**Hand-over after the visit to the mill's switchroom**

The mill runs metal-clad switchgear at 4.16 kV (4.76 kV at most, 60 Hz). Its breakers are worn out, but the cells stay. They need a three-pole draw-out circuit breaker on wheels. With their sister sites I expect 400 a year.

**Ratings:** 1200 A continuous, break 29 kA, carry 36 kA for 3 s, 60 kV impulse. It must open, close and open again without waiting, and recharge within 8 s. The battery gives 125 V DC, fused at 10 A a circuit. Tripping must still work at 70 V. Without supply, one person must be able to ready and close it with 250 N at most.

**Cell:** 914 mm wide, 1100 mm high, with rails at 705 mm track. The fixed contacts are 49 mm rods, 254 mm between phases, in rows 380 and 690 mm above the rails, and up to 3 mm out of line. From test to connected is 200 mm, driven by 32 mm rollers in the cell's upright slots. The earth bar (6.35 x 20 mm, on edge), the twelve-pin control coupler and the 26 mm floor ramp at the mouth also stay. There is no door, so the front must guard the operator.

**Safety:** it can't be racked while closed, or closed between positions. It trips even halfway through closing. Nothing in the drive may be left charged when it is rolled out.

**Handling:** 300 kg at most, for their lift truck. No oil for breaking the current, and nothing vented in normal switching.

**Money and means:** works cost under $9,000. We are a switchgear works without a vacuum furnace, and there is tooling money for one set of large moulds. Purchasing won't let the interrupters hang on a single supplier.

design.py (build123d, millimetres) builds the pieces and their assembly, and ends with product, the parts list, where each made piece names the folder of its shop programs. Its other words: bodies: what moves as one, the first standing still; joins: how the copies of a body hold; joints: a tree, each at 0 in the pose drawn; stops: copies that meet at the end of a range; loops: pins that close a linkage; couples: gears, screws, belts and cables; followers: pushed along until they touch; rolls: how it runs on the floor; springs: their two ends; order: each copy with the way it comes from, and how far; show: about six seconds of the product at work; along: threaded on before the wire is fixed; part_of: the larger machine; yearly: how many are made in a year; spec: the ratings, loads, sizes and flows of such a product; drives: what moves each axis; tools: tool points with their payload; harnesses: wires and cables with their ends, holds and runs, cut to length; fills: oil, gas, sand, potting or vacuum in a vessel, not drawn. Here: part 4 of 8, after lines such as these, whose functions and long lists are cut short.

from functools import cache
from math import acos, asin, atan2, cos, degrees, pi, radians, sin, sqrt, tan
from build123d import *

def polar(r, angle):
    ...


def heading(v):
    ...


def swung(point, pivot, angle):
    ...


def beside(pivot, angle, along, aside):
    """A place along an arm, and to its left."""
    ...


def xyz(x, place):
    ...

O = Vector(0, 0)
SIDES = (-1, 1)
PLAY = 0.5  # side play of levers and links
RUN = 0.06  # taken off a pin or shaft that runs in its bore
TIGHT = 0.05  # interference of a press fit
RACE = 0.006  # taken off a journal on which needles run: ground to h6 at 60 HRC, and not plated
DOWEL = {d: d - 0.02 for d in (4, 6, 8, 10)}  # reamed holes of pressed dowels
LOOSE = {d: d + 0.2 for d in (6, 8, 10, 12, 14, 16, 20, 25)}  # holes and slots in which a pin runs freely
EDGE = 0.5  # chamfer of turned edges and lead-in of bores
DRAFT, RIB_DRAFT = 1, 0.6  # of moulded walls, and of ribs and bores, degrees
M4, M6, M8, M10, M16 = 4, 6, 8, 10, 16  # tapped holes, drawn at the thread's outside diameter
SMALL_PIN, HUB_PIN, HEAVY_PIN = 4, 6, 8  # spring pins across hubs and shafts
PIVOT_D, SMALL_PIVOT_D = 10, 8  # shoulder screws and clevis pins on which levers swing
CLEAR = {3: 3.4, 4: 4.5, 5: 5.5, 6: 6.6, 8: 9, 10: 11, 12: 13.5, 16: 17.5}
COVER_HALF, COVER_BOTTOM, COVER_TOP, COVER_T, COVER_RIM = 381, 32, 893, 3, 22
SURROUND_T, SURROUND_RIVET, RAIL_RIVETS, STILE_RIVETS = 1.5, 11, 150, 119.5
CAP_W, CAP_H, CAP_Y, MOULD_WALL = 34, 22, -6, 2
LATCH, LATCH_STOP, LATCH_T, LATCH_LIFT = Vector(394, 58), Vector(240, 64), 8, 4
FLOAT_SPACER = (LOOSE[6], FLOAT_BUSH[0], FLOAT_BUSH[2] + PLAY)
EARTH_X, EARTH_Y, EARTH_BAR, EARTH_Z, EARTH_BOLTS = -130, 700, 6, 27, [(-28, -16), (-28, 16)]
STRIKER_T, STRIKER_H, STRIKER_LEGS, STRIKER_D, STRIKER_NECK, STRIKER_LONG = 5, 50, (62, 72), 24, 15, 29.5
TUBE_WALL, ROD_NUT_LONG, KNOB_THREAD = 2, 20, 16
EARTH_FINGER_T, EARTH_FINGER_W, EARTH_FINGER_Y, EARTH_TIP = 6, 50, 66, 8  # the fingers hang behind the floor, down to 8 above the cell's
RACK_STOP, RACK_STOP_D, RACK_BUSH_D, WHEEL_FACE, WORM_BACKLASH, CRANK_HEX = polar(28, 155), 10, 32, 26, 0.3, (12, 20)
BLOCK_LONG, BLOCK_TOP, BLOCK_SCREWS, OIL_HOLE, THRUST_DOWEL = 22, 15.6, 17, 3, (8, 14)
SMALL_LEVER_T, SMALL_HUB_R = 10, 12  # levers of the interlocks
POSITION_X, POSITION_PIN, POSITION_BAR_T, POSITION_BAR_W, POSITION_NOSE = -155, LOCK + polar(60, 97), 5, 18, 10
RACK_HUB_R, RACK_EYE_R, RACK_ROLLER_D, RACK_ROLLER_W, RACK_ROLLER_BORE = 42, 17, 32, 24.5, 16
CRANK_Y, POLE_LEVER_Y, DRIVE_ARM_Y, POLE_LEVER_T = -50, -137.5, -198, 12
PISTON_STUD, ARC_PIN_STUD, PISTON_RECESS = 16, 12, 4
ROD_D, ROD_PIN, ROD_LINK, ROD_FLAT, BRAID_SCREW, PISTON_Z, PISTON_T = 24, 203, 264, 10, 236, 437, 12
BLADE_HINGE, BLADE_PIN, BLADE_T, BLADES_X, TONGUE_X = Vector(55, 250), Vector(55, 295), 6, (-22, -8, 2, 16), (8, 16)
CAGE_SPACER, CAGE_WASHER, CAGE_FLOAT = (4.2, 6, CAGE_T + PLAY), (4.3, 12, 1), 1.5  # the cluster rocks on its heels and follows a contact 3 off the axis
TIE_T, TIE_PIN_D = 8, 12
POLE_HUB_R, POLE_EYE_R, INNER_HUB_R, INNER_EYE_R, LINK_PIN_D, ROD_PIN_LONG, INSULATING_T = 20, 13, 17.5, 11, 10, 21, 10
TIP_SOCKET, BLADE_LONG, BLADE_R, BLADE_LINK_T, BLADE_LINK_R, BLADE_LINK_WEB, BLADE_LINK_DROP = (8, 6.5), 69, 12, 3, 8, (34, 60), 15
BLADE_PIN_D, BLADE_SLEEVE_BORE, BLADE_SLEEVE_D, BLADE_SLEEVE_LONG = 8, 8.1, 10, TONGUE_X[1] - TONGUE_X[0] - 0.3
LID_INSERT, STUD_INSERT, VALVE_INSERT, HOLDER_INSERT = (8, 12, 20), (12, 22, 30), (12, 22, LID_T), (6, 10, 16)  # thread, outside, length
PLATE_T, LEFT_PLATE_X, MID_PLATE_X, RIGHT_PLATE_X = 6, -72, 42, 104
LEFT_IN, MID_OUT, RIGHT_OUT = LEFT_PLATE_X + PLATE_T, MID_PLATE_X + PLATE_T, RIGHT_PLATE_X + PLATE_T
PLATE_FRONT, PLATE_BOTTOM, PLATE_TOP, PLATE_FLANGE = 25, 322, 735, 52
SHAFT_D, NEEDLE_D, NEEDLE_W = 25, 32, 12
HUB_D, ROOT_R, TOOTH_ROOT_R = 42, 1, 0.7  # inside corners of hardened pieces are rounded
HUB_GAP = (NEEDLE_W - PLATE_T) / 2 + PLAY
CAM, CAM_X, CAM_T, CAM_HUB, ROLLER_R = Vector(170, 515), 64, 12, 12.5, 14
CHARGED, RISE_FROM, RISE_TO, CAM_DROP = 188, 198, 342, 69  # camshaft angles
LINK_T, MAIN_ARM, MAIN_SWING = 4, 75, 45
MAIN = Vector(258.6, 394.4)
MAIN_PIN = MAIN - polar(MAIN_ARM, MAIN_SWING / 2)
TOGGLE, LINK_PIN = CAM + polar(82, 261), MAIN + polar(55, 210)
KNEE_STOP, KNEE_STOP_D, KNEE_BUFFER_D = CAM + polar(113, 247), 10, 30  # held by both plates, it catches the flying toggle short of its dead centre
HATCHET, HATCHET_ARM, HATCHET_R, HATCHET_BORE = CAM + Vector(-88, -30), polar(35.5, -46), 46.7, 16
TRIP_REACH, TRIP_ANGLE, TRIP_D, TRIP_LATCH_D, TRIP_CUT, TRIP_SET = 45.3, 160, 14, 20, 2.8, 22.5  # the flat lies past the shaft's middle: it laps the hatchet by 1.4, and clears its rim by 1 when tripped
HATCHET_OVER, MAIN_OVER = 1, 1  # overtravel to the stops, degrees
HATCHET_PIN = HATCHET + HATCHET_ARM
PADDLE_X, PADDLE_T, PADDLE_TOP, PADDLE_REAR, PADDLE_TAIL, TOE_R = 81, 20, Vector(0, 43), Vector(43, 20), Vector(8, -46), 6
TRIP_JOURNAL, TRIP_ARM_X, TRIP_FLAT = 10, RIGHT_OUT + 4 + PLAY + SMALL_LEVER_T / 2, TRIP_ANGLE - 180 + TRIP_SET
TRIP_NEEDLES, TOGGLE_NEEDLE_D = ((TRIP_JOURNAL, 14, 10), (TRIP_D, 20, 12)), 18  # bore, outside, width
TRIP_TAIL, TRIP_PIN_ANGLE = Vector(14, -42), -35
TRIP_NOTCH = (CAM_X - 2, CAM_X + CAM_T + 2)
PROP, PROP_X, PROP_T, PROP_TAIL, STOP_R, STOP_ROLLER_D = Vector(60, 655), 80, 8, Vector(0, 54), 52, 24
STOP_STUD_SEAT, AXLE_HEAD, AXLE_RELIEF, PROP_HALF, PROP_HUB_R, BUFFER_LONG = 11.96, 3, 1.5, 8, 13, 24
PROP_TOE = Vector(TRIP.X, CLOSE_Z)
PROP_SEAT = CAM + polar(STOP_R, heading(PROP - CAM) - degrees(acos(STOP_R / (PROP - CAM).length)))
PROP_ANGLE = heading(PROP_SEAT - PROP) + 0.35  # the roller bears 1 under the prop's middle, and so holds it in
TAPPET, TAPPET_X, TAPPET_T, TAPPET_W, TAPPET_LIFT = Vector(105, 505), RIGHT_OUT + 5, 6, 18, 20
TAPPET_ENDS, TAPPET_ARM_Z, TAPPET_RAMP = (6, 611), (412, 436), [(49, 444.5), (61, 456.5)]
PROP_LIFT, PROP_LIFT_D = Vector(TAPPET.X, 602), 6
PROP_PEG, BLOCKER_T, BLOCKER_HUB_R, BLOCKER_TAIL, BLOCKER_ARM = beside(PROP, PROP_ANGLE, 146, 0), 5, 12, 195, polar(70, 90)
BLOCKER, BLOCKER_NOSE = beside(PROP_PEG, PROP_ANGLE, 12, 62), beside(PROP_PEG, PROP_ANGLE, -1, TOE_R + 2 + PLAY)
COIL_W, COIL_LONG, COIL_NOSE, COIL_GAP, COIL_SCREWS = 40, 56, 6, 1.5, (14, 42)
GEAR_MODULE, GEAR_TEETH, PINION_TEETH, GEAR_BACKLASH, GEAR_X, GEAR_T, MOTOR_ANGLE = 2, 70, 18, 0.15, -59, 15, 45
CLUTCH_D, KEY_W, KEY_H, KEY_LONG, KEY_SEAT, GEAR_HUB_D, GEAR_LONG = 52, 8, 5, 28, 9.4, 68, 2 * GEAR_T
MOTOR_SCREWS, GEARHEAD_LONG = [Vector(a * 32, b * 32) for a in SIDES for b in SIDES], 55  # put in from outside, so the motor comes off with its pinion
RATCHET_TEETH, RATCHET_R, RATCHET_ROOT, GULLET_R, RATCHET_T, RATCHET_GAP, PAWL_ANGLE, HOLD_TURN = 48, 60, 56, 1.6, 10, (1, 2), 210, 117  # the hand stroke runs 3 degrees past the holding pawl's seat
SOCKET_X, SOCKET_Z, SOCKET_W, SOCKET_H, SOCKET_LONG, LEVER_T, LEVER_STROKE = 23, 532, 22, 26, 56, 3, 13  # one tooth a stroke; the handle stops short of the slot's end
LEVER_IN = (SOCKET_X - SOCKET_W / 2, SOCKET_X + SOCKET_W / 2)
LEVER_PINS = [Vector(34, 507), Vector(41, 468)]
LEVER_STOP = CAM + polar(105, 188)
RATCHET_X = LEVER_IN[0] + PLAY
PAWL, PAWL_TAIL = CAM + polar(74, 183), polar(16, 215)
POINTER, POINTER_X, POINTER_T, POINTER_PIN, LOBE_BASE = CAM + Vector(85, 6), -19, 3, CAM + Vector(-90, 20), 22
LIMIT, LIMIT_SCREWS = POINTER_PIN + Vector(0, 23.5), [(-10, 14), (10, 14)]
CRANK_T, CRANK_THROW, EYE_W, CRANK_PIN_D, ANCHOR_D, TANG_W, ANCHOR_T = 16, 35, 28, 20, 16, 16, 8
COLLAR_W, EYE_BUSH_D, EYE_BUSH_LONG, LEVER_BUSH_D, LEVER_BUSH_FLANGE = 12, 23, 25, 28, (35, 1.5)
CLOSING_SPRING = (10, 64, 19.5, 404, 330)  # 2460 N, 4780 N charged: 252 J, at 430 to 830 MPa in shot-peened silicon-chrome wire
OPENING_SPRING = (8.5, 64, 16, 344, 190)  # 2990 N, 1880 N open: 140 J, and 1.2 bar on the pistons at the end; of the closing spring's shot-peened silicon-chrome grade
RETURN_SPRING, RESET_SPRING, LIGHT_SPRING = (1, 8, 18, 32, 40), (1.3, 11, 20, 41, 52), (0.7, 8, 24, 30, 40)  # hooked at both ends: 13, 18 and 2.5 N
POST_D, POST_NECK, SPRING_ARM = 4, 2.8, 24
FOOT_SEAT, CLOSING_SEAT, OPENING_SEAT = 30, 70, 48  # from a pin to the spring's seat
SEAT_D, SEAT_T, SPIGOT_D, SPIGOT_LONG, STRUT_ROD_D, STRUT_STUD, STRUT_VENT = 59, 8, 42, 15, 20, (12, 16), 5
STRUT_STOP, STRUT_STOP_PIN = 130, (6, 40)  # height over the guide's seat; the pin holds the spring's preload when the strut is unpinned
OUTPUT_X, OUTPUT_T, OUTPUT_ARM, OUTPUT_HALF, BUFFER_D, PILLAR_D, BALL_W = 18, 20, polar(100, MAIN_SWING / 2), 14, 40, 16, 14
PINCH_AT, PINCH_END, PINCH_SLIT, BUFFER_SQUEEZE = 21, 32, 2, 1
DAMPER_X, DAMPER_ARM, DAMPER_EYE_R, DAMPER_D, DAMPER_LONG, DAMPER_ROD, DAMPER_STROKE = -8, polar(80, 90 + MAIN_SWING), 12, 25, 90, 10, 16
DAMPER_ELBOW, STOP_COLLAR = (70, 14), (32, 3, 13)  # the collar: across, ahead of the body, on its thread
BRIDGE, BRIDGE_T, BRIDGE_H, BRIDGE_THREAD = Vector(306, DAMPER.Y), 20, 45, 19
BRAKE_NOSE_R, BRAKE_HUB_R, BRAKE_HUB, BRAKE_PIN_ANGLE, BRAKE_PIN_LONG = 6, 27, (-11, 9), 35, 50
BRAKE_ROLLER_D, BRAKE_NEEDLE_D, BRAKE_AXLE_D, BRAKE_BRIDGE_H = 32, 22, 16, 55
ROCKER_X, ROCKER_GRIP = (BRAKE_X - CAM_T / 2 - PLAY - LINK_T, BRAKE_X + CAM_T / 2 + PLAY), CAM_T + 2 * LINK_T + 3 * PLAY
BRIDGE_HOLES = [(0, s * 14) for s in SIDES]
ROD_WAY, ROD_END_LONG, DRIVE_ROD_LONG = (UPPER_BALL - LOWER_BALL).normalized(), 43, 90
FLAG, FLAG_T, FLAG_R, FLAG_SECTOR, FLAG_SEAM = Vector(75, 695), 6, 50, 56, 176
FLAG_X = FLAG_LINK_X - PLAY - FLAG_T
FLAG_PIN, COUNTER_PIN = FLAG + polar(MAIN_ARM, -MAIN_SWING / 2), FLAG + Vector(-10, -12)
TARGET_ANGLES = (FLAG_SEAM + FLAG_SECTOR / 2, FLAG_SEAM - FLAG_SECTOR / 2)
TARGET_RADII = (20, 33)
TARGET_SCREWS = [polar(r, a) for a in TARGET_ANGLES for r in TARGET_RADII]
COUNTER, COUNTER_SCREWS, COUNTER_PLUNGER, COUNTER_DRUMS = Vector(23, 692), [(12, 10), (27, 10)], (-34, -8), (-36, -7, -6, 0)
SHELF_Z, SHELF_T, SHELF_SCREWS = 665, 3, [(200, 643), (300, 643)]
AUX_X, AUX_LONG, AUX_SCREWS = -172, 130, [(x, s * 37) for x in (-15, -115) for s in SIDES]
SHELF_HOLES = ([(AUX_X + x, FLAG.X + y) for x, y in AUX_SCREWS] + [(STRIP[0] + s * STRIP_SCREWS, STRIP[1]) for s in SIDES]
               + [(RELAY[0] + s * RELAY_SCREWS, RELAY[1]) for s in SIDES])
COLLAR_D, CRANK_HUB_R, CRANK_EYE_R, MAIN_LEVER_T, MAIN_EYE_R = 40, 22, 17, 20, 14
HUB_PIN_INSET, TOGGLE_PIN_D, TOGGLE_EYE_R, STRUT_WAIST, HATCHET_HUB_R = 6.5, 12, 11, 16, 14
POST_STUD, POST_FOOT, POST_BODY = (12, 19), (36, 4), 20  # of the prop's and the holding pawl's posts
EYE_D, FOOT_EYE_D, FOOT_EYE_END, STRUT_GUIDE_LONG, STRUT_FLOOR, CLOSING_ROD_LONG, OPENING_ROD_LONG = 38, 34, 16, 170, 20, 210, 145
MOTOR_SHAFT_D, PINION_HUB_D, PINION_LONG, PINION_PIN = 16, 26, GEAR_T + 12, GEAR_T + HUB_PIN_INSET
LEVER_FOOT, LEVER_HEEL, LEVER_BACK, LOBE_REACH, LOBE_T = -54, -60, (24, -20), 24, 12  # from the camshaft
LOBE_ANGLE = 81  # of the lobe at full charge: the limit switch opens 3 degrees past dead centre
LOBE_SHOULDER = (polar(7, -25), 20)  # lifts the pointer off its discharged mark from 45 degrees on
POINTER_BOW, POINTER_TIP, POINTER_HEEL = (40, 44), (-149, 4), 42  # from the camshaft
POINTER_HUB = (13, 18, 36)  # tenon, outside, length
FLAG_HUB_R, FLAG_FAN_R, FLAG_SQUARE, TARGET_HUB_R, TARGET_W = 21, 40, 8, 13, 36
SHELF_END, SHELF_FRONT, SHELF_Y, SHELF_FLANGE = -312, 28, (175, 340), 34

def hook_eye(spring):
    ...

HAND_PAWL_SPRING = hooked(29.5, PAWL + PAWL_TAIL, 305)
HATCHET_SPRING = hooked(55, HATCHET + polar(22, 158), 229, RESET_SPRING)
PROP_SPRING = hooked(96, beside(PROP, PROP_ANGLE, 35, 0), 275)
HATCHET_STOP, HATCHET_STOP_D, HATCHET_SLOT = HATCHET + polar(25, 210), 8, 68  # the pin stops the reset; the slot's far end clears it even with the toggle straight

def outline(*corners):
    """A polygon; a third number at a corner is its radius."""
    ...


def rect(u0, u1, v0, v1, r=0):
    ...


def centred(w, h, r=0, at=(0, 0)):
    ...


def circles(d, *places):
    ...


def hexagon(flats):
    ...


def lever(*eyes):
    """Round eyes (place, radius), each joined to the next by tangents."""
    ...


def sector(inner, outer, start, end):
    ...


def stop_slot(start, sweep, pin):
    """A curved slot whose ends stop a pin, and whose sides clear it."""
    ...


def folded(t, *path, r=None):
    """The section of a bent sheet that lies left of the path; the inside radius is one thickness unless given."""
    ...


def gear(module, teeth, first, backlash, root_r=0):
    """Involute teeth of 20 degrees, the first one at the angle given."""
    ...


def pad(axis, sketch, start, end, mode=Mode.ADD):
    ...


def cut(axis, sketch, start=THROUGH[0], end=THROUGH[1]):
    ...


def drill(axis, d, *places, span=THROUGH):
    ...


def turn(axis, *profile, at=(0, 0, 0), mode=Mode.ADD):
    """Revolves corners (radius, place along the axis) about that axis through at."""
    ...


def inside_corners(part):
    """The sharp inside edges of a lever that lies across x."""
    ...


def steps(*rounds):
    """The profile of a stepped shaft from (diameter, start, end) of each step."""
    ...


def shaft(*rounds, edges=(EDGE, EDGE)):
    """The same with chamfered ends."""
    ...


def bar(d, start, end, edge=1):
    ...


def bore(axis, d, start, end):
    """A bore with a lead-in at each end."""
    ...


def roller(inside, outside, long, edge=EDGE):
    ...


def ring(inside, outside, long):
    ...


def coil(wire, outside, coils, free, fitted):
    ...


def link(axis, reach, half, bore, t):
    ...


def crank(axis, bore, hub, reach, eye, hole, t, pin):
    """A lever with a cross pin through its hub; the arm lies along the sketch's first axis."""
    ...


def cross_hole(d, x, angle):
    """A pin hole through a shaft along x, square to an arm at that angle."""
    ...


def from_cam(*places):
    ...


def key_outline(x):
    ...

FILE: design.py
def make_stop_roller():
    return roller(TOGGLE_NEEDLE_D - 0.02, STOP_ROLLER_D, CAM_T)


def make_toggle_roller():
    return roller(TOGGLE_NEEDLE_D - 0.02, 2 * ROLLER_R - RUN, CAM_T)


def make_toggle_link():
    return link("x", TOGGLE - LINK_PIN, TOGGLE_EYE_R, TOGGLE_PIN_D + RUN / 2, LINK_T)


def make_toggle_strut():  # its waist passes the cam's rim
    reach = TOGGLE - HATCHET_PIN
    with BuildPart() as part:
        pad("x", lever((O, TOGGLE_EYE_R), (reach / 2, STRUT_WAIST / 2), (reach, TOGGLE_EYE_R)), 0, LINK_T)
        drill("x", TOGGLE_PIN_D + RUN / 2, O, reach)
    return part.part


def make_hatchet():  # its ground face bears on the round of the trip shaft; the rim is ground true to the bore
    end = heading(HATCHET_ARM) + 360 + degrees(asin(TOGGLE_EYE_R / HATCHET_ARM.length))
    with BuildPart() as part:
        pad("x", sector(8, HATCHET_R, TRIP_ANGLE, end), 0, CAM_T)
        fillet(part.edges().filter_by(Axis.X).sort_by_distance(xyz(0, polar(HATCHET_R, end)))[0], TOGGLE_EYE_R)
        cut("x", outline(*[beside(O, TRIP_ANGLE, u, v) for u, v in ((0, -1), (50, -1), (50, TRIP_LATCH_D / 2), (0, TRIP_LATCH_D / 2))]))
        pad("x", lever((O, HATCHET_HUB_R), (HATCHET_SPRING[1] - HATCHET, 6)), 0, CAM_T)
        fillet(inside_corners(part), ROOT_R)
        cut("x", stop_slot(swung(HATCHET_STOP - HATCHET, O, -HATCHET_OVER), HATCHET_SLOT, HATCHET_STOP_D))
        drill("x", HATCHET_BORE)
        drill("x", TOGGLE_PIN_D, HATCHET_ARM)
        drill("x", DOWEL[4], HATCHET_SPRING[1] - HATCHET)
    return part.part


def make_trip_shaft():  # a half shaft: turned by 8 degrees, its flat lets the hatchet pass
    with BuildPart() as part:
        turn("x", *shaft((TRIP_JOURNAL - RACE, MID_OUT - TRIP_NEEDLES[0][2], MID_OUT + PLAY), (TRIP_LATCH_D - RUN, MID_OUT + PLAY, PADDLE_X - 1), (TRIP_D - RACE, PADDLE_X - 1, TRIP_ARM_X + 7)))
        fillet([edge for shoulder in part.faces().filter_by(Plane.YZ) for edge in shoulder.inner_wires().edges()], PLAY)
        with BuildSketch(Plane.XY.rotated((TRIP_FLAT, 0, 0))):
            add(rect(*TRIP_NOTCH, -TRIP_CUT, TRIP_D, ROOT_R))
        extrude(amount=TRIP_D, both=True, mode=Mode.SUBTRACT)
        drill("y", SMALL_PIN, (PADDLE_X + PADDLE_T / 2, 0))
        cross_hole(SMALL_PIN, TRIP_ARM_X, TRIP_PIN_ANGLE)
    return part.part


def make_trip_lever():  # its arm takes the return spring, its tail the discharge tappet's ramp
    with BuildPart() as part:
        pad("x", lever(((SPRING_ARM, 0), 6), (O, SMALL_HUB_R), (TRIP_TAIL, TOE_R)), 0, SMALL_LEVER_T)
        drill("x", TRIP_D)
        drill("x", DOWEL[POST_D], (SPRING_ARM, 0))
        cross_hole(SMALL_PIN, SMALL_LEVER_T / 2, TRIP_PIN_ANGLE)
    return part.part


def make_discharge_tappet():  # a ramp at the cell's mouth lifts it: it turns the trip shaft, then lifts the prop, so the springs run down with the contacts open
    (foot, head), (under, over), (dwell, crest) = TAPPET_ENDS, TAPPET_ARM_Z, TAPPET_RAMP
    near, far = TAPPET.X - TAPPET_W / 2, TAPPET.X + TAPPET_W / 2
    corners = [(near, foot, 8), (far, foot, 8), (far, head, 1), (near, head, 1), (near, over, 5), (crest[0] + 8, over, 5), (crest[0] + 8, crest[1], 2), (*crest, 2), (*dwell, 4),
               (dwell[0], under, 3), (near, under, 5)]
    with BuildPart() as part:
        pad("x", outline(*[(y - TAPPET.X, z - TAPPET.Y, r) for y, z, r in corners]), 0, TAPPET_T)
        cut("x", lever(*[((0, z), LOOSE[SMALL_PIVOT_D] / 2) for z in (-0.1, 0.1 - TAPPET_LIFT)]))
        drill("x", DOWEL[PROP_LIFT_D], PROP_LIFT - TAPPET)
    return part.part


def make_damper_lever():  # cranked, so that only its round nose meets rod and collar
    with BuildPart() as part:
        pad("x", lever((O, CRANK_HUB_R), (DAMPER_ELBOW, DAMPER_EYE_R), ((DAMPER_ARM.length, 0), DAMPER_EYE_R)), 0, CRANK_T)
        fillet(inside_corners(part), 5)
        drill("x", SHAFT_D)
        drill("z", HEAVY_PIN, (CRANK_T / 2, 0))
    return part.part


def bridge(x, d, high):  # carries a damper between the plates
    long = MID_PLATE_X - LEFT_IN
    with BuildPart() as part:
        pad("x", centred(BRIDGE_T, high), 0, long)
        drill("y", d + PLAY, (x - LEFT_IN, 0))
        for span in ((0, BRIDGE_THREAD), (long - BRIDGE_THREAD, long)):
            drill("x", M8, *BRIDGE_HOLES, span=span)
    return part.part


def make_damper_bridge():
    return bridge(DAMPER_X, DAMPER_D, BRIDGE_H)


def make_trip_paddle():  # pushed by the open button, the trip coil or the racking interlock
    with BuildPart() as part:
        pad("x", lever((PADDLE_TOP, TOE_R), (O, SMALL_HUB_R), (PADDLE_TAIL, TOE_R)), 0, PADDLE_T)
        pad("x", lever(((0, PADDLE_REAR.Y - 4), 5), (PADDLE_REAR, TOE_R)), 0, PADDLE_T)
        fillet(part.edges().filter_by(Axis.X).filter_by(lambda edge: edge.is_interior and edge.center().Y > 0 and edge.center().Z > 3), 4.5)
        drill("x", TRIP_D)
        drill("y", SMALL_PIN, (PADDLE_T / 2, 0))
    return part.part


def make_closing_prop():  # the cam's stop roller lands on its end, 8 degrees past dead centre
    long = (PROP_SEAT - PROP).length - STOP_ROLLER_D / 2 - 0.1
    with BuildPart() as part:
        pad("x", outline(*[beside(O, PROP_ANGLE, u, v) for u, v in ((0, -PROP_HALF), (long - 2, -PROP_HALF), (long, -3), (long, PROP_HALF), (0, PROP_HALF))]), 0, PROP_T)
        pad("x", lever((PROP_TOE - PROP, TOE_R), (O, PROP_HUB_R), (PROP_TAIL, TOE_R)), 0, PROP_T)
        drill("x", PIVOT_D)
        drill("x", DOWEL[4], PROP_SPRING[1] - PROP, PROP_PEG - PROP)
    return part.part


def make_close_blocker():  # its weight swings it over the prop's peg, so that a closed breaker can't be closed again
    tip = MAIN + BLOCKER_ARM - BLOCKER
    tail = polar(BLOCKER_TAIL, heading(tip) + degrees(asin(2 * TOE_R / tip.length)))
    with BuildPart() as part:
        pad("x", lever((O, TOE_R), (tail, TOE_R)), 0, BLOCKER_T)
        pad("x", lever((O, BLOCKER_HUB_R), (BLOCKER_NOSE - BLOCKER, TOE_R)), 0, BLOCKER_T)
        drill("x", PIVOT_D)
    return part.part


def make_blocker_lever():  # pushes the close blocker aside as the breaker opens
    return crank("x", SHAFT_D, HUB_D / 2, BLOCKER_ARM.length, TOE_R, 0, SMALL_LEVER_T, HUB_PIN)


def make_main_lever():
    return crank("x", SHAFT_D, CRANK_HUB_R, (LINK_PIN - MAIN).length, MAIN_EYE_R, TOGGLE_PIN_D, MAIN_LEVER_T, HEAVY_PIN)


def make_output_arm():  # its slit hub is clamped on the shaft, so the cross pin feels no reversal
    screw = (OUTPUT_T / 2, -PINCH_AT)
    with BuildPart() as part:
        pad("x", lever((O, OUTPUT_HALF), ((OUTPUT_ARM.length, 0), OUTPUT_HALF)), 0, OUTPUT_T)
        pad("x", outline(*[(u, s * CRANK_HUB_R, r) for s in SIDES for u, r in ((CRANK_HUB_R, 16), (-PINCH_END, 2))[::s]]), 0, OUTPUT_T)
        fillet(inside_corners(part), 10)
        drill("x", SHAFT_D)
        drill("x", M10, (OUTPUT_ARM.length, 0))
        drill("z", HEAVY_PIN, (OUTPUT_T / 2, 0))
        drill("z", M10, screw)
        drill("z", CLEAR[10], screw, span=(-CRANK_HUB_R, 0))
        cut("x", rect(-PINCH_END, 0, -PINCH_SLIT / 2, PINCH_SLIT / 2))
    return part.part


def make_opening_crank():
    return crank("x", SHAFT_D, CRANK_HUB_R, MAIN_ARM, CRANK_EYE_R, SHOULDER[CRANK_PIN_D][0], CRANK_T, HEAVY_PIN)


def make_closing_crank():
    return crank("x", SHAFT_D, CRANK_HUB_R, CRANK_THROW, CRANK_EYE_R, SHOULDER[CRANK_PIN_D][0], CRANK_T, HEAVY_PIN)


def make_buffer():  # squeezed by 1 when the damper lever rests on its collar
    return ring(PILLAR_D, BUFFER_D, BUFFER_LONG)


def make_knee_buffer():  # roller and links land on it in a close with the latch off; between the plates it keeps its pin in
    return ring(KNEE_STOP_D, KNEE_BUFFER_D, RIGHT_PLATE_X - MID_OUT - 2 * PLAY)


def spring_eye(seat):  # the upper seat of a spring
    foot = -seat - SPIGOT_LONG
    with BuildPart() as part:
        turn("z", *shaft((SPIGOT_D, foot, -seat), (SEAT_D, -seat, SEAT_T - seat), (EYE_D, SEAT_T - seat, EYE_D / 2), edges=(2, 1)))
        for s in SIDES:
            cut("y", rect(s * EYE_W / 2, s * SEAT_D / 2, SEAT_T - seat, EYE_D))
        drill("x", EYE_BUSH_D)
        drill("z", STRUT_STUD[0], span=(foot, foot + STRUT_STUD[1] + 6))
    return part.part


def make_closing_eye():
    return spring_eye(CLOSING_SEAT)


def make_opening_eye():
    return spring_eye(OPENING_SEAT)


def spring_rod(long, longest, stroke):  # screwed into the eye, it runs in the spring guide; its slot ends at the stop pin
    stop = STRUT_STOP + SPIGOT_LONG - longest
    with BuildPart() as part:
        turn("z", *shaft((STRUT_ROD_D - 0.2, -long, 0), (9.4, 0, 3.5), (STRUT_STUD[0], 3.5, STRUT_STUD[1]), edges=(2, 1.2)))
        cut("x", lever(*[((0, z), STRUT_STOP_PIN[0] / 2 + PLAY) for z in (stop - PLAY, stop + stroke + 3)]))
    return part.part


def make_closing_rod():
    return spring_rod(CLOSING_ROD_LONG, CLOSING_SPRING[4], 2 * CRANK_THROW)


def make_opening_rod():
    stroke = 2 * MAIN_ARM * sin(radians(MAIN_SWING / 2))
    return spring_rod(OPENING_ROD_LONG, OPENING_SPRING[4] + stroke, stroke)


def make_spring_guide():
    with BuildPart() as part:
        turn("z", *shaft((FOOT_EYE_D, -FOOT_EYE_END, FOOT_SEAT - SEAT_T), (SEAT_D, FOOT_SEAT - SEAT_T, FOOT_SEAT), (SPIGOT_D, FOOT_SEAT, FOOT_SEAT + STRUT_GUIDE_LONG), edges=(1, 3)))
        for s in SIDES:
            cut("y", rect(s * TANG_W / 2, s * SEAT_D / 2, -FOOT_EYE_D, FOOT_SEAT - SEAT_T))
        drill("z", STRUT_ROD_D, span=(FOOT_SEAT + STRUT_FLOOR, FOOT_SEAT + STRUT_GUIDE_LONG))
        drill("x", ANCHOR_D)
        drill("x", STRUT_VENT, (0, FOOT_SEAT + STRUT_FLOOR + STRUT_VENT))
        drill("x", DOWEL[STRUT_STOP_PIN[0]], (0, FOOT_SEAT + STRUT_STOP))
    return part.part


def make_closing_spring():
    return coil(*CLOSING_SPRING)


def make_opening_spring():
    return coil(*OPENING_SPRING)


def hooked_coil(spring):
    """The room that its wire fills, with the eyes of its two hooks."""
    with BuildPart() as part:
        add(coil(*spring))
        drill("y", POST_D, (0, hook_eye(spring)), (0, spring[4] - hook_eye(spring)))
    return part.part


def make_return_spring():
    return hooked_coil(RETURN_SPRING)


def make_reset_spring():
    return hooked_coil(RESET_SPRING)


def make_trip_spring():
    return hooked_coil(LIGHT_SPRING)


def make_charging_gear():  # on a pair of one-way clutches
    with BuildPart() as part:
        pad("x", gear(GEAR_MODULE, GEAR_TEETH, MOTOR_ANGLE + 180 / GEAR_TEETH, GEAR_BACKLASH, TOOTH_ROOT_R), 0, GEAR_T)
        turn("x", *bar(GEAR_HUB_D, 1, GEAR_LONG, EDGE))
        fillet(part.edges().sort_by_distance((GEAR_T - 5, 0, 0))[0], ROOT_R)
        bore("x", CLUTCH_D - TIGHT, 0, GEAR_LONG)
    return part.part


def make_motor_pinion():
    with BuildPart() as part:
        pad("x", gear(GEAR_MODULE, PINION_TEETH, MOTOR_ANGLE + 180, GEAR_BACKLASH, TOOTH_ROOT_R), -1, GEAR_T + 1)
        turn("x", *bar(PINION_HUB_D, 0, PINION_LONG, EDGE))
        fillet(part.edges().sort_by_distance((GEAR_T + 1, 0, 0))[0], ROOT_R)
        bore("x", MOTOR_SHAFT_D, -1, PINION_LONG)
        drill("z", SMALL_PIN, (PINION_PIN, 0))
    return part.part


def make_ratchet_wheel():  # two teeth are left out, so that the hand pawl idles at full charge
    step = 360 / RATCHET_TEETH
    tooth, gap = [(RATCHET_ROOT - 2.5, GULLET_R), (RATCHET_R, 0)], [(RATCHET_ROOT, 0)]
    teeth = [(*tuple(polar(r, i * step))[:2], corner) for i in range(RATCHET_TEETH) for r, corner in (gap if i in RATCHET_GAP else tooth)]
    with BuildPart() as part:
        pad("x", outline(*teeth), 0, RATCHET_T)
        turn("x", *bar(HUB_D, 1, SOCKET_W - 2 * PLAY, EDGE))
        fillet(part.faces().filter_by_position(Axis.X, RATCHET_T - 0.01, RATCHET_T + 0.01)[0].inner_wires().edges(), ROOT_R)
        bore("x", SHAFT_D, 0, SOCKET_W - 2 * PLAY)
        drill("z", HEAVY_PIN, (LEVER_IN[1] - HUB_PIN_INSET - RATCHET_X, 0))
    return part.part


def make_pawl():
    point, heel = (CAM + polar(r, PAWL_ANGLE - 0.02) - PAWL for r in (RATCHET_ROOT + 0.1, RATCHET_R + 7))
    way, throat = heading(point), CAM + polar(RATCHET_R + 3, PAWL_ANGLE - 11) - PAWL
    with BuildPart() as part:
        pad("x", outline(polar(5, way + 90), (throat.X, throat.Y, 4), (point.X, point.Y, 0.4), heel, polar(8, way - 90)), 0, RATCHET_T)
        pad("x", lever((O, 9.5), (PAWL_TAIL, 5)), 0, RATCHET_T)
        fillet(inside_corners(part), ROOT_R)
        drill("x", PIVOT_D)
        drill("x", DOWEL[4], PAWL_TAIL)
    return part.part


def make_lever_cheek():
    front, top = PLATE_FRONT + 2 - CAM.X, SOCKET_Z + 6 - CAM.Y
    with BuildPart() as part:
        pad("x", outline((front, top), (front, -2), (front + 8, LEVER_FOOT, 3), (LEVER_HEEL, LEVER_FOOT, 10), (*LEVER_BACK, 15), (LEVER_BACK[0], top, 15)), 0, LEVER_T)
        drill("x", LEVER_BUSH_D)
        drill("x", PIVOT_D, PAWL - CAM)
        drill("x", DOWEL[4], *from_cam(HAND_PAWL_SPRING[2], *LEVER_PINS))
        cut("x", stop_slot(LEVER_STOP - CAM, LEVER_STROKE, 8))
    return part.part


def make_lever_bush():  # its flange holds it square in the cheek and takes the side thrust
    r, seat, (rim, t) = SHAFT_D / 2, (LEVER_BUSH_D + TIGHT) / 2, LEVER_BUSH_FLANGE
    with BuildPart() as part:
        turn("z", (r, -LEVER_T), (seat - EDGE, -LEVER_T), (seat, EDGE - LEVER_T), (seat, 0), (rim / 2, 0), (rim / 2, t), (r, t))
        drill("z", SHAFT_D + 2 * TIGHT)  # the bore closes as the bush is pressed in
    return part.part


def make_lever_socket():  # takes the loose charging handle, 600 long: 220 N at most
    with BuildPart() as part:
        pad("y", centred(SOCKET_W, SOCKET_H, 2 * TUBE_WALL), 0, SOCKET_LONG)
        cut("y", centred(SOCKET_W - 2 * TUBE_WALL, SOCKET_H - 2 * TUBE_WALL, TUBE_WALL))
    return part.part


def make_pointer_cam():
    with BuildPart() as part:
        pad("x", lever((O, LOBE_BASE), LOBE_SHOULDER, (polar(LOBE_REACH, LOBE_ANGLE - CHARGED), TOE_R), (O, LOBE_BASE)), -LOBE_T / 2, LOBE_T / 2)
        drill("x", SHAFT_D)
        drill("y", HUB_PIN)
    return part.part


def make_spring_pointer():
    def place(u, w):
        return CAM + Vector(u, w) - POINTER

    with BuildPart() as part:
        pad("x", lever((O, 11), *[(place(-s * POINTER_BOW[0], POINTER_BOW[1]), 6) for s in SIDES], (POINTER_PIN - POINTER, 8), (place(*POINTER_TIP), 4)), -POINTER_T / 2, POINTER_T / 2)
        pad("x", lever((place(0, POINTER_HEEL), 7), (place(0, LOBE_BASE + TOE_R), TOE_R)), -POINTER_T / 2, POINTER_T / 2)
        drill("x", POINTER_HUB[0])
        drill("x", DOWEL[6], POINTER_PIN - POINTER)
    return part.part


def make_pointer_hub():  # keeps the pointer square under the limit switch's push
    tenon, outside, long = POINTER_HUB
    with BuildPart() as part:
        turn("z", *shaft((tenon + TIGHT, 0, POINTER_T), (outside, POINTER_T, long), edges=(EDGE / 2, EDGE)))
        bore("z", SMALL_PIVOT_D, 0, long)
    return part.part


def make_flag_link():
    return_eye = FLAG_PIN - MAIN_PIN
    with BuildPart() as part:
        pad("x", lever((O, 16), (polar(50, heading(return_eye)), 7), (return_eye, 9)), 0, LINK_T)
        drill("x", LOOSE[CRANK_PIN_D])
        drill("x", LOOSE[SMALL_PIVOT_D], return_eye)
    return part.part


def make_flag_lever():
    with BuildPart() as part:
        pad("x", lever((O, FLAG_HUB_R), (FLAG_PIN - FLAG, 9)), 0, FLAG_T)
        pad("x", sector(10, FLAG_FAN_R, TARGET_ANGLES[1] - 14, TARGET_ANGLES[0] + 14), 0, FLAG_T)
        cut("x", centred(FLAG_SQUARE, FLAG_SQUARE))
        drill("x", M6, FLAG_PIN - FLAG)
        drill("x", M4, *TARGET_SCREWS)
        drill("x", DOWEL[4], COUNTER_PIN - FLAG)
    return part.part


def make_flag_target():
    half = FLAG_SECTOR / 2 - 0.3
    with BuildPart() as part:
        with BuildSketch(Plane(O, x_dir=xyz(0, polar(1, -half)), z_dir=xyz(0, polar(1, -half - 90)))):
            add(outline((TARGET_HUB_R, 0), (FLAG_R, 0), (FLAG_R - 0.4, -TARGET_W), (FLAG_R - MOULD_WALL, -TARGET_W),
                        (FLAG_R - MOULD_WALL - 0.4, -MOULD_WALL, 1), (TARGET_HUB_R, -MOULD_WALL)))
        revolve(axis=Axis.X, revolution_arc=2 * half)
        for s in SIDES:
            split(bisect_by=Plane(O, z_dir=xyz(tan(radians(RIB_DRAFT)), polar(1, s * (half - 90)))))
        drill("x", CLEAR[4], *[(r, 0) for r in TARGET_RADII])
    return part.part


def make_control_shelf():
    end, notch = SHELF_END - LEFT_PLATE_X, AUX_X + 2 - LEFT_PLATE_X
    with BuildPart() as part:
        pad("z", outline((-10, SHELF_Y[0]), (notch, SHELF_Y[0], 5), (notch, SHELF_FRONT, 5), (end, SHELF_FRONT, 5), (end, SHELF_Y[1], 5), (-10, SHELF_Y[1])), -SHELF_T, 0)
        pad("y", folded(SHELF_T, (0, -SHELF_FLANGE), (0, 0), (-12, 0)), *SHELF_Y)
        drill("x", CLEAR[6], *[(y, z - SHELF_Z) for y, z in SHELF_SCREWS])
        drill("z", CLEAR[4], *[(x - LEFT_PLATE_X, y) for x, y in SHELF_HOLES])
    return part.part


# ---------------------------------------------------------------- standard parts, along z
PITCH = {4: 0.7, 5: 0.8, 6: 1, 8: 1.25, 10: 1.5, 12: 1.75, 16: 2}
FLATS = {4: 7, 5: 8, 6: 10, 8: 13, 10: 16, 12: 18}
SHOULDER = {8: (6, 11, 13, 5.5), 10: (8, 13, 16, 7), 16: (12, 12, 24, 11), 20: (16, 16, 30, 14)}  # ISO 7379: thread, its length (M12 and M16 cut short), head, its height
PIVOT_SCREW = {8: (6, 9, 13, 3.1), 10: (8, 11, 16, 3.8)}  # the same of DIN 923
E_CLIPS = {8: (6, 12, 0.7), 10: (8, 16, 1), 12: (9, 18.5, 1.1), 16: (12, 23, 1.3)}  # by shaft: groove, outside, thickness
WASHERS = {6: (6.4, 12, 1.6), 8: (8.4, 16, 1.6), 10: (10.5, 20, 2), 12: (13, 24, 2.5)}
DISC_SPRING, BLADE_PACK, CENTRE_PACK, EARTH_PACK = (8.2, 16), 3, 2 * BLADES_X[2], 3.5  # the stacks as fitted


def hex_bolt(d, long):
    with BuildPart() as part:
        pad("z", hexagon(FLATS[d]), 0, {5: 3.5, 6: 4, 8: 5.3, 10: 6.4, 12: 7.5}[d])
        pad("z", circles(d), -long, 0)
    return part.part


def cap_screw(d, long):
    with BuildPart() as part:
        turn("z", *steps((d, -long, 0), ({4: 7, 5: 8.5, 6: 10, 8: 13, 10: 16, 16: 24}[d], 0, d)))
        cut("z", hexagon(round(0.8 * d)), 0.45 * d, d)
    return part.part


def pan_screw(d, long):
    head, high = {2.9: (5.5, 2.4), 4: (8, 3.1)}[d]
    with BuildPart() as part:
        turn("z", (0, -long), (d / 2, -long), (d / 2, 0), (head / 2, 0), (head / 2, high, high / 2), (0, high))
    return part.part


def tapping_screw(d, long):
    return pan_screw(d, long)


def threaded_rod(d, long):
    with BuildPart() as part:
        turn("z", *bar(d, -long, 0, 0.6))
    return part.part


def nut(d, high=None):
    with BuildPart() as part:
        pad("z", hexagon(FLATS[d]), 0, high or {4: 3.2, 5: 4.7, 8: 6.8, 10: 8.4, 12: 10.8}[d])
        drill("z", d)
    return part.part


def thin_nut(d):
    return nut(d, {6: 3.2, 8: 4, 10: 5}[d])


def lock_nut(d):
    return nut(d, d + 1)


def weld_nut(d):
    return nut(d, 6.5)


def washer(d):
    return ring(*WASHERS[d])


def dowel(d, long):
    with BuildPart() as part:
        turn("z", *bar(d, 0, long, d / 10))
    return part.part


def spring_post(d, long):
    """Its neck, which takes the hook, lies at z = 0."""
    with BuildPart() as part:
        turn("z", *shaft((d, 3 - long, -1), (POST_NECK, -1, 1), (d, 1, 3), edges=(0.4, 0.4)))
    return part.part


def spring_pin(d, long):
    return ring(0.6 * d, d, long)


def coiled_pin(d, long):
    return ring(d / 2, d, long)


def hard_dowel(d, long):
    return dowel(d, long)


def rivet(d, grip):
    r, high = 0.875 * d, 0.6 * d
    with BuildPart() as part:
        turn("z", (0, high), (r, high, 0.9 * high), (r, 0), (d / 2, 0), (d / 2, -grip), (r, -grip), (r, -grip - high, 0.9 * high), (0, -grip - high))
        drill("z", d / 2, span=(0, high))
    return part.part


def shoulder_screw(d, long):
    """The shoulder stands on z = 0, the thread points down."""
    thread, deep, head, high = SHOULDER[d]
    with BuildPart() as part:
        turn("z", *steps((thread, -deep, 0), (d - RUN, 0, long), (head, long, long + high)))
        cut("z", hexagon(d / 2), long + high / 2, long + high)
    return part.part


def pivot_screw(d, long):
    thread, deep, head, high = PIVOT_SCREW[d]
    with BuildPart() as part:
        turn("z", *steps((thread, -deep, 0), (d - RUN, 0, long), (head, long, long + high)))
        cut("z", centred(2 * head, d / 5), long + high / 2, long + high)
    return part.part


def clevis_pin(d, grip):
    """The head lies under z = 0, the groove begins at the grip."""
    groove, _, t = E_CLIPS[d]
    with BuildPart() as part:
        turn("z", *steps((d + 4, -3, 0), (d - RUN, 0, grip), (groove, grip, grip + t + 0.05), (d - RUN, grip + t + 0.05, grip + 3.5)))
    return part.part


def e_clip(d):
    groove, outside, t = E_CLIPS[d]
    with BuildPart() as part:
        add(ring(groove, outside, t))
        cut("z", rect(0, outside, -0.42 * groove, 0.42 * groove))
    return part.part


def spacer(bore, outside, long):
    return ring(bore, outside, long)


def insert(d, outside, long):
    with BuildPart() as part:
        pad("z", circles(outside), -long, 0)
        drill("z", d, span=(2 - long, 0))
    return part.part


def thread(male, d, start, end, pitch=None):
    return {"male": male, "d": d, "pitch": pitch or PITCH[d], "from": list(start), "to": list(end)}

def catalogue(kind, d, *sizes):
    """What is ordered for a standard part."""
    long = sizes[-1] if sizes else 0
    if kind is shoulder_screw:
        size, deep = SHOULDER[d][:2]
        return {"bought": f"shoulder screw ISO 7379 {d} x {long:g}, M{size} x {deep}", "finish": "blackened steel", "material": "alloy steel 42CrMo4",
                "threads": [thread(True, size, (0, 0, 0), (0, 0, -deep))]}
    if kind is pivot_screw:
        size, deep = PIVOT_SCREW[d][:2]
        return {"bought": f"shoulder screw DIN 923 M{size} x {long:g}", "finish": ZINC, "material": TURNING, "threads": [thread(True, size, (0, 0, 0), (0, 0, -deep))]}
    if kind is insert:
        return {"bought": f"knurled cast-in insert M{d} x {long}, blind", "finish": "brass", "material": "brass C360", "threads": [thread(False, d, (0, 0, 0), (0, 0, 2 - long))]}
    if kind is weld_nut:
        return {"bought": f"weld nut DIN 929 M{d}", "finish": GREY, "material": STEEL, "threads": [thread(False, d, (0, 0, 0), (0, 0, 6.5))]}
    if kind is e_clip:
        return {"bought": f"DIN6799 {E_CLIPS[d][0]}"}
    plain = {spring_pin: f"spring pin ISO 8752 {d} x {long}", coiled_pin: f"heavy coiled spring pin ISO 8748 {d} x {long}", hard_dowel: f"hardened dowel ISO 8734 {d} x {long}",
             clevis_pin: f"hardened grooved clevis pin {d}, ordered to a grip of {long:g}", spacer: f"spacer {d}, ordered to a length of {long:g}",
             spring_post: f"grooved pin with neck DIN 1469 {d} x {long}"}
    if kind in plain:
        hard = {spring_pin: "spring steel", coiled_pin: "spring steel", hard_dowel: BEARING}
        return {"bought": plain[kind], "finish": "steel" if kind in hard else ZINC, "material": hard.get(kind, C45)}
    return {"bought": {hex_bolt: "ISO4017 M{}x{}", cap_screw: "ISO4762 M{}x{}", pan_screw: "ISO7045 M{}x{}", tapping_screw: "TAPPING {}x{}", threaded_rod: "ROD M{}x{}",
                       nut: "ISO4032 M{}", thin_nut: "ISO4035 M{}", lock_nut: "ISO7040 M{}", washer: "ISO7089 M{}", dowel: "ISO2338 {}x{}", rivet: "RIVET {}x{}"}[kind].format(d, long)}


TOGGLE_X = [CAM_X - 2 * (LINK_T + PLAY), CAM_X - LINK_T - PLAY, CAM_X + CAM_T + PLAY, CAM_X + CAM_T + LINK_T + 2 * PLAY]  # link, strut, strut, link
TOGGLE_GRIP, STRUT_GRIP = TOGGLE_X[3] + LINK_T + PLAY - TOGGLE_X[0], TOGGLE_X[3] - TOGGLE_X[1]
PAWL_GRIP, ANCHOR_GRIP, BLADE_LINK_GRIP = SOCKET_W + 2 * LEVER_T + PLAY, TANG_W + 2 * ANCHOR_T + 3 * PLAY, ROD_D + 2 * BLADE_LINK_T + 3 * PLAY
BLADE_STACK = BLADE_PACK - BLADES_X[0]
EARTH_STACK = EARTH_BAR / 2 + EARTH_FINGER_T + EARTH_PACK
PAWL_SIDE, POINTER_GRIP, HUB_PIN_LONG, HEAVY_PIN_LONG = RATCHET_X + RATCHET_T, 65, 35, 40

# Threads without a lock nut or conical washer are set with threadlocker. Pivots, latch faces, gears and silvered contacts are greased.
STANDARD = {
    "Cover bolt": (hex_bolt, 8, 16), "Cover washer": (washer, 8), "Cover nut": (weld_nut, 8), "Handle screw": (hex_bolt, 8, 12),
    "Window rivet": (rivet, 4, COVER_T + SURROUND_T), "Plate rivet": (rivet, 3, 2.8), "Class plate rivet": (rivet, 3, 3.5), "Serial plate rivet": (rivet, 3, 3.8),
    "Face stud": (threaded_rod, 8, 20), "Face washer": (washer, 8), "Face nut": (nut, 8), "Bezel screw": (tapping_screw, 2.9, 9.5), "Button clip": (e_clip, 8),
    "Sill bolt": (hex_bolt, 8, 20), "Sill nut": (nut, 8), "Axle clip": (e_clip, 16), "Lug bolt": (hex_bolt, 10, 20), "Lug nut": (nut, 10),
    "Channel bolt": (hex_bolt, 5, 20), "Channel nut": (nut, 5), "Latch pivot": (pivot_screw, PIVOT_D, LATCH_T + 2 * PLAY), "Latch nut": (thin_nut, 8), "Latch stop pin": (dowel, 6, 14),
    "Striker bolt": (hex_bolt, 8, 16), "Striker nut": (nut, 8), "Striker pivot": (shoulder_screw, PIVOT_D, STRIKER_LONG + PLAY),
    "Guide bolt": (hex_bolt, 6, 20), "Guide washer": (washer, 6), "Plug pin": (spring_pin, HUB_PIN, 40), "Carrier screw": (pan_screw, 4, 12),
    "Float spacer": (spacer, *FLOAT_SPACER), "Float screw": (cap_screw, 6, 20),
    "Earth bolt": (hex_bolt, 8, 20), "Earth nut": (nut, 8), "Earth screw": (shoulder_screw, 8, 2 * EARTH_STACK), "Earth lock nut": (lock_nut, 6),
    "Cheek bolt": (hex_bolt, 8, 20), "Rub plate bolt": (hex_bolt, 8, 20), "Cheek nut": (nut, 8), "Worm bearing screw": (cap_screw, 6, 40), "Worm pin": (spring_pin, HUB_PIN, 24),
    "Racking pin": (spring_pin, HUB_PIN, 80), "Worm wheel pin": (coiled_pin, HEAVY_PIN, HEAVY_PIN_LONG), "Racking stop pin": (hard_dowel, RACK_STOP_D, 50), "Thrust dowel": (dowel, *THRUST_DOWEL),
    "Racking roller pivot": (shoulder_screw, RACK_ROLLER_BORE, RACK_ROLLER_W + PLAY),
    "Shutter bolt": (hex_bolt, 8, 16), "Shutter spacer": (spacer, 8.2, 12, 4), "Shutter washer": (washer, 8), "Shutter nut": (nut, 8),
    "Interlock pin": (spring_pin, SMALL_PIN, 22), "Interlock dowel": (dowel, 6, 20),
    "Position bar screw": (pivot_screw, SMALL_PIVOT_D, POSITION_BAR_T + 2 * PLAY), "Sector pin": (spring_pin, HUB_PIN, 40),
    "Lap bolt": (hex_bolt, 6, 20), "Lap washer": (washer, 6), "Lap nut": (lock_nut, 6),
    "Pole bolt": (hex_bolt, 12, 30), "Pole washer": (washer, 12), "Stud insert": (insert, *STUD_INSERT), "Lid insert": (insert, *LID_INSERT), "Lid screw": (cap_screw, 8, 30), "Lid washer": (washer, 8),
    "Bar screw upper": (cap_screw, 8, 30), "Bar screw lower": (cap_screw, 8, 40), "Strap screw": (cap_screw, 6, 16), "Arcing pin nut": (nut, 12), "Nozzle screw": (cap_screw, 4, 12),
    "Arcing pin washer": (washer, ARC_PIN_STUD), "Holder insert": (insert, *HOLDER_INSERT), "Holder screw": (cap_screw, 6, 25), "Holder washer": (washer, 6),
    "Braid screw": (cap_screw, 6, 16), "Blade spindle": (shoulder_screw, BLADE_PIN_D, 2 * BLADE_STACK), "Blade nut": (lock_nut, 6),
    "Blade link pin": (clevis_pin, BLADE_PIN_D, BLADE_LINK_GRIP), "Blade link clip": (e_clip, BLADE_PIN_D), "Pole crank pivot": (shoulder_screw, LINK_PIN_D, 12),
    "Pole crank pin": (spring_pin, HUB_PIN, 32), "Pole lever pin": (coiled_pin, HUB_PIN, 40), "Drive arm pin": (coiled_pin, HUB_PIN, 40),
    "Tie bar pivot": (clevis_pin, TIE_PIN_D, TIE_T + POLE_LEVER_T + 2 * PLAY), "Tie bar clip": (e_clip, TIE_PIN_D),
    "Arm screw": (cap_screw, 16, 40), "Cage screw": (cap_screw, 4, 16), "Cage spacer": (spacer, *CAGE_SPACER),
    "Wall bolt": (hex_bolt, 8, 16), "Foot bolt": (hex_bolt, 8, 20), "Pillar screw": (hex_bolt, 8, 20), "Hub pin": (spring_pin, HUB_PIN, HUB_PIN_LONG), "Crank hub pin": (coiled_pin, HEAVY_PIN, HEAVY_PIN_LONG),
    "Toggle pin": (clevis_pin, TOGGLE_PIN_D, TOGGLE_GRIP), "Hatchet pin": (clevis_pin, TOGGLE_PIN_D, STRUT_GRIP), "Toggle clip": (e_clip, TOGGLE_PIN_D),
    "Hatchet pivot": (clevis_pin, HATCHET_BORE, RIGHT_OUT + PLAY - MID_PLATE_X), "Hatchet clip": (e_clip, HATCHET_BORE), "Hatchet stop pin": (hard_dowel, HATCHET_STOP_D, 70),
    "Hatchet spacer": (spacer, LOOSE[HATCHET_BORE], 20, CAM_X - PLAY - MID_OUT), "Long hatchet spacer": (spacer, LOOSE[HATCHET_BORE], 20, RIGHT_PLATE_X - CAM_X - CAM_T - PLAY),
    "Brake cam pin": (coiled_pin, HEAVY_PIN, BRAKE_PIN_LONG), "Brake clip": (e_clip, BRAKE_AXLE_D), "Left rocker spacer": (spacer, LOOSE[PILLAR_D], 20, ROCKER_X[0] - PLAY - LEFT_IN),
    "Middle rocker spacer": (spacer, LOOSE[PILLAR_D], 20, CAM_T + 2 * PLAY), "Right rocker spacer": (spacer, LOOSE[PILLAR_D], 20, MID_PLATE_X - ROCKER_X[1] - LINK_T - PLAY),
    "Pinch screw": (cap_screw, 10, 40), "Post nut": (nut, POST_STUD[0]), "Post clip": (e_clip, PIVOT_D),
    "Blocker pivot": (pivot_screw, PIVOT_D, BLOCKER_T + 2 * PLAY), "Blocker nut": (thin_nut, 8), "Pointer nut": (thin_nut, 6), "Pointer washer": (washer, 8),
    "Hand pawl pin": (clevis_pin, PIVOT_D, PAWL_GRIP), "Hand pawl clip": (e_clip, PIVOT_D), "Hand pawl spacer": (spacer, LOOSE[PIVOT_D], 14, LEVER_IN[1] - PAWL_SIDE - PLAY),
    "Lever stop pin": (dowel, 8, 16), "Knee stop pin": (hard_dowel, KNEE_STOP_D, 70), "Wall nut": (weld_nut, 8), "Foot nut": (weld_nut, 8),
    "Clutch washer": (spacer, LOOSE[SHAFT_D], NEEDLE_D, GEAR_X - LEFT_IN - HUB_GAP), "Clutch spacer": (spacer, LOOSE[SHAFT_D], NEEDLE_D, POINTER_X - LOBE_T / 2 - GEAR_X - GEAR_LONG),
    "Short peg": (dowel, 4, 20), "Long peg": (dowel, 4, 28), "Short spring post": (spring_post, POST_D, 16), "Long spring post": (spring_post, POST_D, 24),
    "Pointer pivot": (shoulder_screw, SMALL_PIVOT_D, POINTER_GRIP), "Pointer spacer": (spacer, LOOSE[SMALL_PIVOT_D], 12, MID_PLATE_X - POINTER_X + POINTER_T / 2 - POINTER_HUB[2]), "Pointer dowel": (dowel, 6, 40),
    "Motor screw": (cap_screw, 6, 65), "Motor washer": (washer, 6), "Pinion pin": (spring_pin, SMALL_PIN, PINION_HUB_D), "Paddle pin": (spring_pin, SMALL_PIN, 22),
    "Bridge screw": (hex_bolt, 8, 20), "Trip spring post": (spring_post, POST_D, 28), "Prop switch screw": (cap_screw, 4, 12),
    "Prop lift pin": (hard_dowel, PROP_LIFT_D, 40), "Tappet screw": (shoulder_screw, SMALL_PIVOT_D, 12), "Tappet spacer": (spacer, LOOSE[SMALL_PIVOT_D], 14, TAPPET_X - RIGHT_OUT - PLAY),
    "Coil screw": (cap_screw, 4, 12), "Limit switch screw": (cap_screw, 4, 35), "Counter screw": (cap_screw, 4, 12),
    "Closing crank pivot": (shoulder_screw, CRANK_PIN_D, 30), "Opening crank pivot": (shoulder_screw, CRANK_PIN_D, 35),
    "Anchor pin": (clevis_pin, ANCHOR_D, ANCHOR_GRIP), "Anchor clip": (e_clip, ANCHOR_D), "Strut stop pin": (hard_dowel, *STRUT_STOP_PIN),
    "Drive rod": (threaded_rod, 10, DRIVE_ROD_LONG), "Drive rod nut": (thin_nut, 10), "Rod end bolt": (hex_bolt, 10, 30), "Rod end washer": (washer, 10),
    "Flag pivot": (pivot_screw, SMALL_PIVOT_D, LINK_T + 1), "Target screw": (pan_screw, 4, 8), "Shelf screw": (hex_bolt, 6, 10), "Device screw": (pan_screw, 4, 10), "Device nut": (nut, 4),
}


def gearmotor():
    with BuildPart() as part:
        pad("x", centred(80, 80, 6), -GEARHEAD_LONG, 0)
        turn("x", (0, -170), (35, -170, 8), (35, -GEARHEAD_LONG), (20.9, -GEARHEAD_LONG), (20.9, 3), (0, 3))
        drill("x", MOTOR_SHAFT_D + 0.1, span=(-20.5, 3))
        drill("x", CLEAR[6], *MOTOR_SCREWS)
    return part.part


def gearmotor_shaft():
    with BuildPart() as part:
        turn("x", *bar(MOTOR_SHAFT_D, -20, GEAR_X + PINION_LONG - LEFT_PLATE_X, 0.5))
        drill("z", SMALL_PIN, (GEAR_X + PINION_PIN - LEFT_PLATE_X, 0))
    return part.part


def clutch():
    with BuildPart() as part:
        pad("x", circles(CLUTCH_D), 0, GEAR_T)
        drill("x", SHAFT_D)
        cut("x", rect(-KEY_W / 2, KEY_W / 2, KEY_SEAT, KEY_SEAT + KEY_H + 0.1))
    return part.part


def parallel_key():
    with BuildPart() as part:
        pad("z", key_outline(0), 0, KEY_H)
        chamfer(part.faces().filter_by(Plane.XY).edges(), EDGE)
    return part.part


def solenoid():
    with BuildPart() as part:
        pad("z", centred(COIL_W, COIL_W, 3), -COIL_LONG, 0)
        drill("z", 10.2, span=(-50, 0))
        drill("x", M4, *[(0, -s) for s in COIL_SCREWS], span=(COIL_W / 2 - 8, COIL_W / 2))
    return part.part


def plunger(d, inside, outside):
    with BuildPart() as part:
        turn("z", *bar(d, -inside, outside, 0.5))
    return part.part


def limit_switch():
    with BuildPart() as part:
        pad("x", rect(-15.5, 15.5, 0, 58, 3), 0, 30)
        drill("z", 8.2, (15, 0), span=(0, 18))
        drill("x", CLEAR[4], *LIMIT_SCREWS)
    return part.part


def counter():
    with BuildPart() as part:
        pad("y", rect(-44, 0, -17, 17, 1), 0, 35)
        cut("y", rect(*COUNTER_DRUMS), 0, 3)
        drill("y", 10.2, COUNTER_PLUNGER, span=(23, 35))
        drill("x", M4, *COUNTER_SCREWS, span=(-8, 0))
    return part.part


def counter_drums():
    with BuildPart() as part:
        pad("y", rect(*COUNTER_DRUMS), 0.5, 3)
    return part.part


def auxiliary_switch():
    with BuildPart() as part:
        pad("x", centred(60, 60, 6), -AUX_LONG, 0)
        pad("z", rect(-AUX_LONG, 0, -43, 43, 3), -30, -27)
        for i in range(1, 8):
            cut("y", centred(2, 8, at=(-i * AUX_LONG / 8, 30)))
        drill("x", 12.1, span=(-20.5, 0))
        drill("z", CLEAR[4], *AUX_SCREWS)
    return part.part


def auxiliary_switch_shaft():
    with BuildPart() as part:
        pad("x", circles(12), -20, FLAG_X - AUX_X)
        pad("x", centred(FLAG_SQUARE + TIGHT, FLAG_SQUARE + TIGHT), FLAG_X - AUX_X, FLAG_X + FLAG_T - AUX_X)
    return part.part
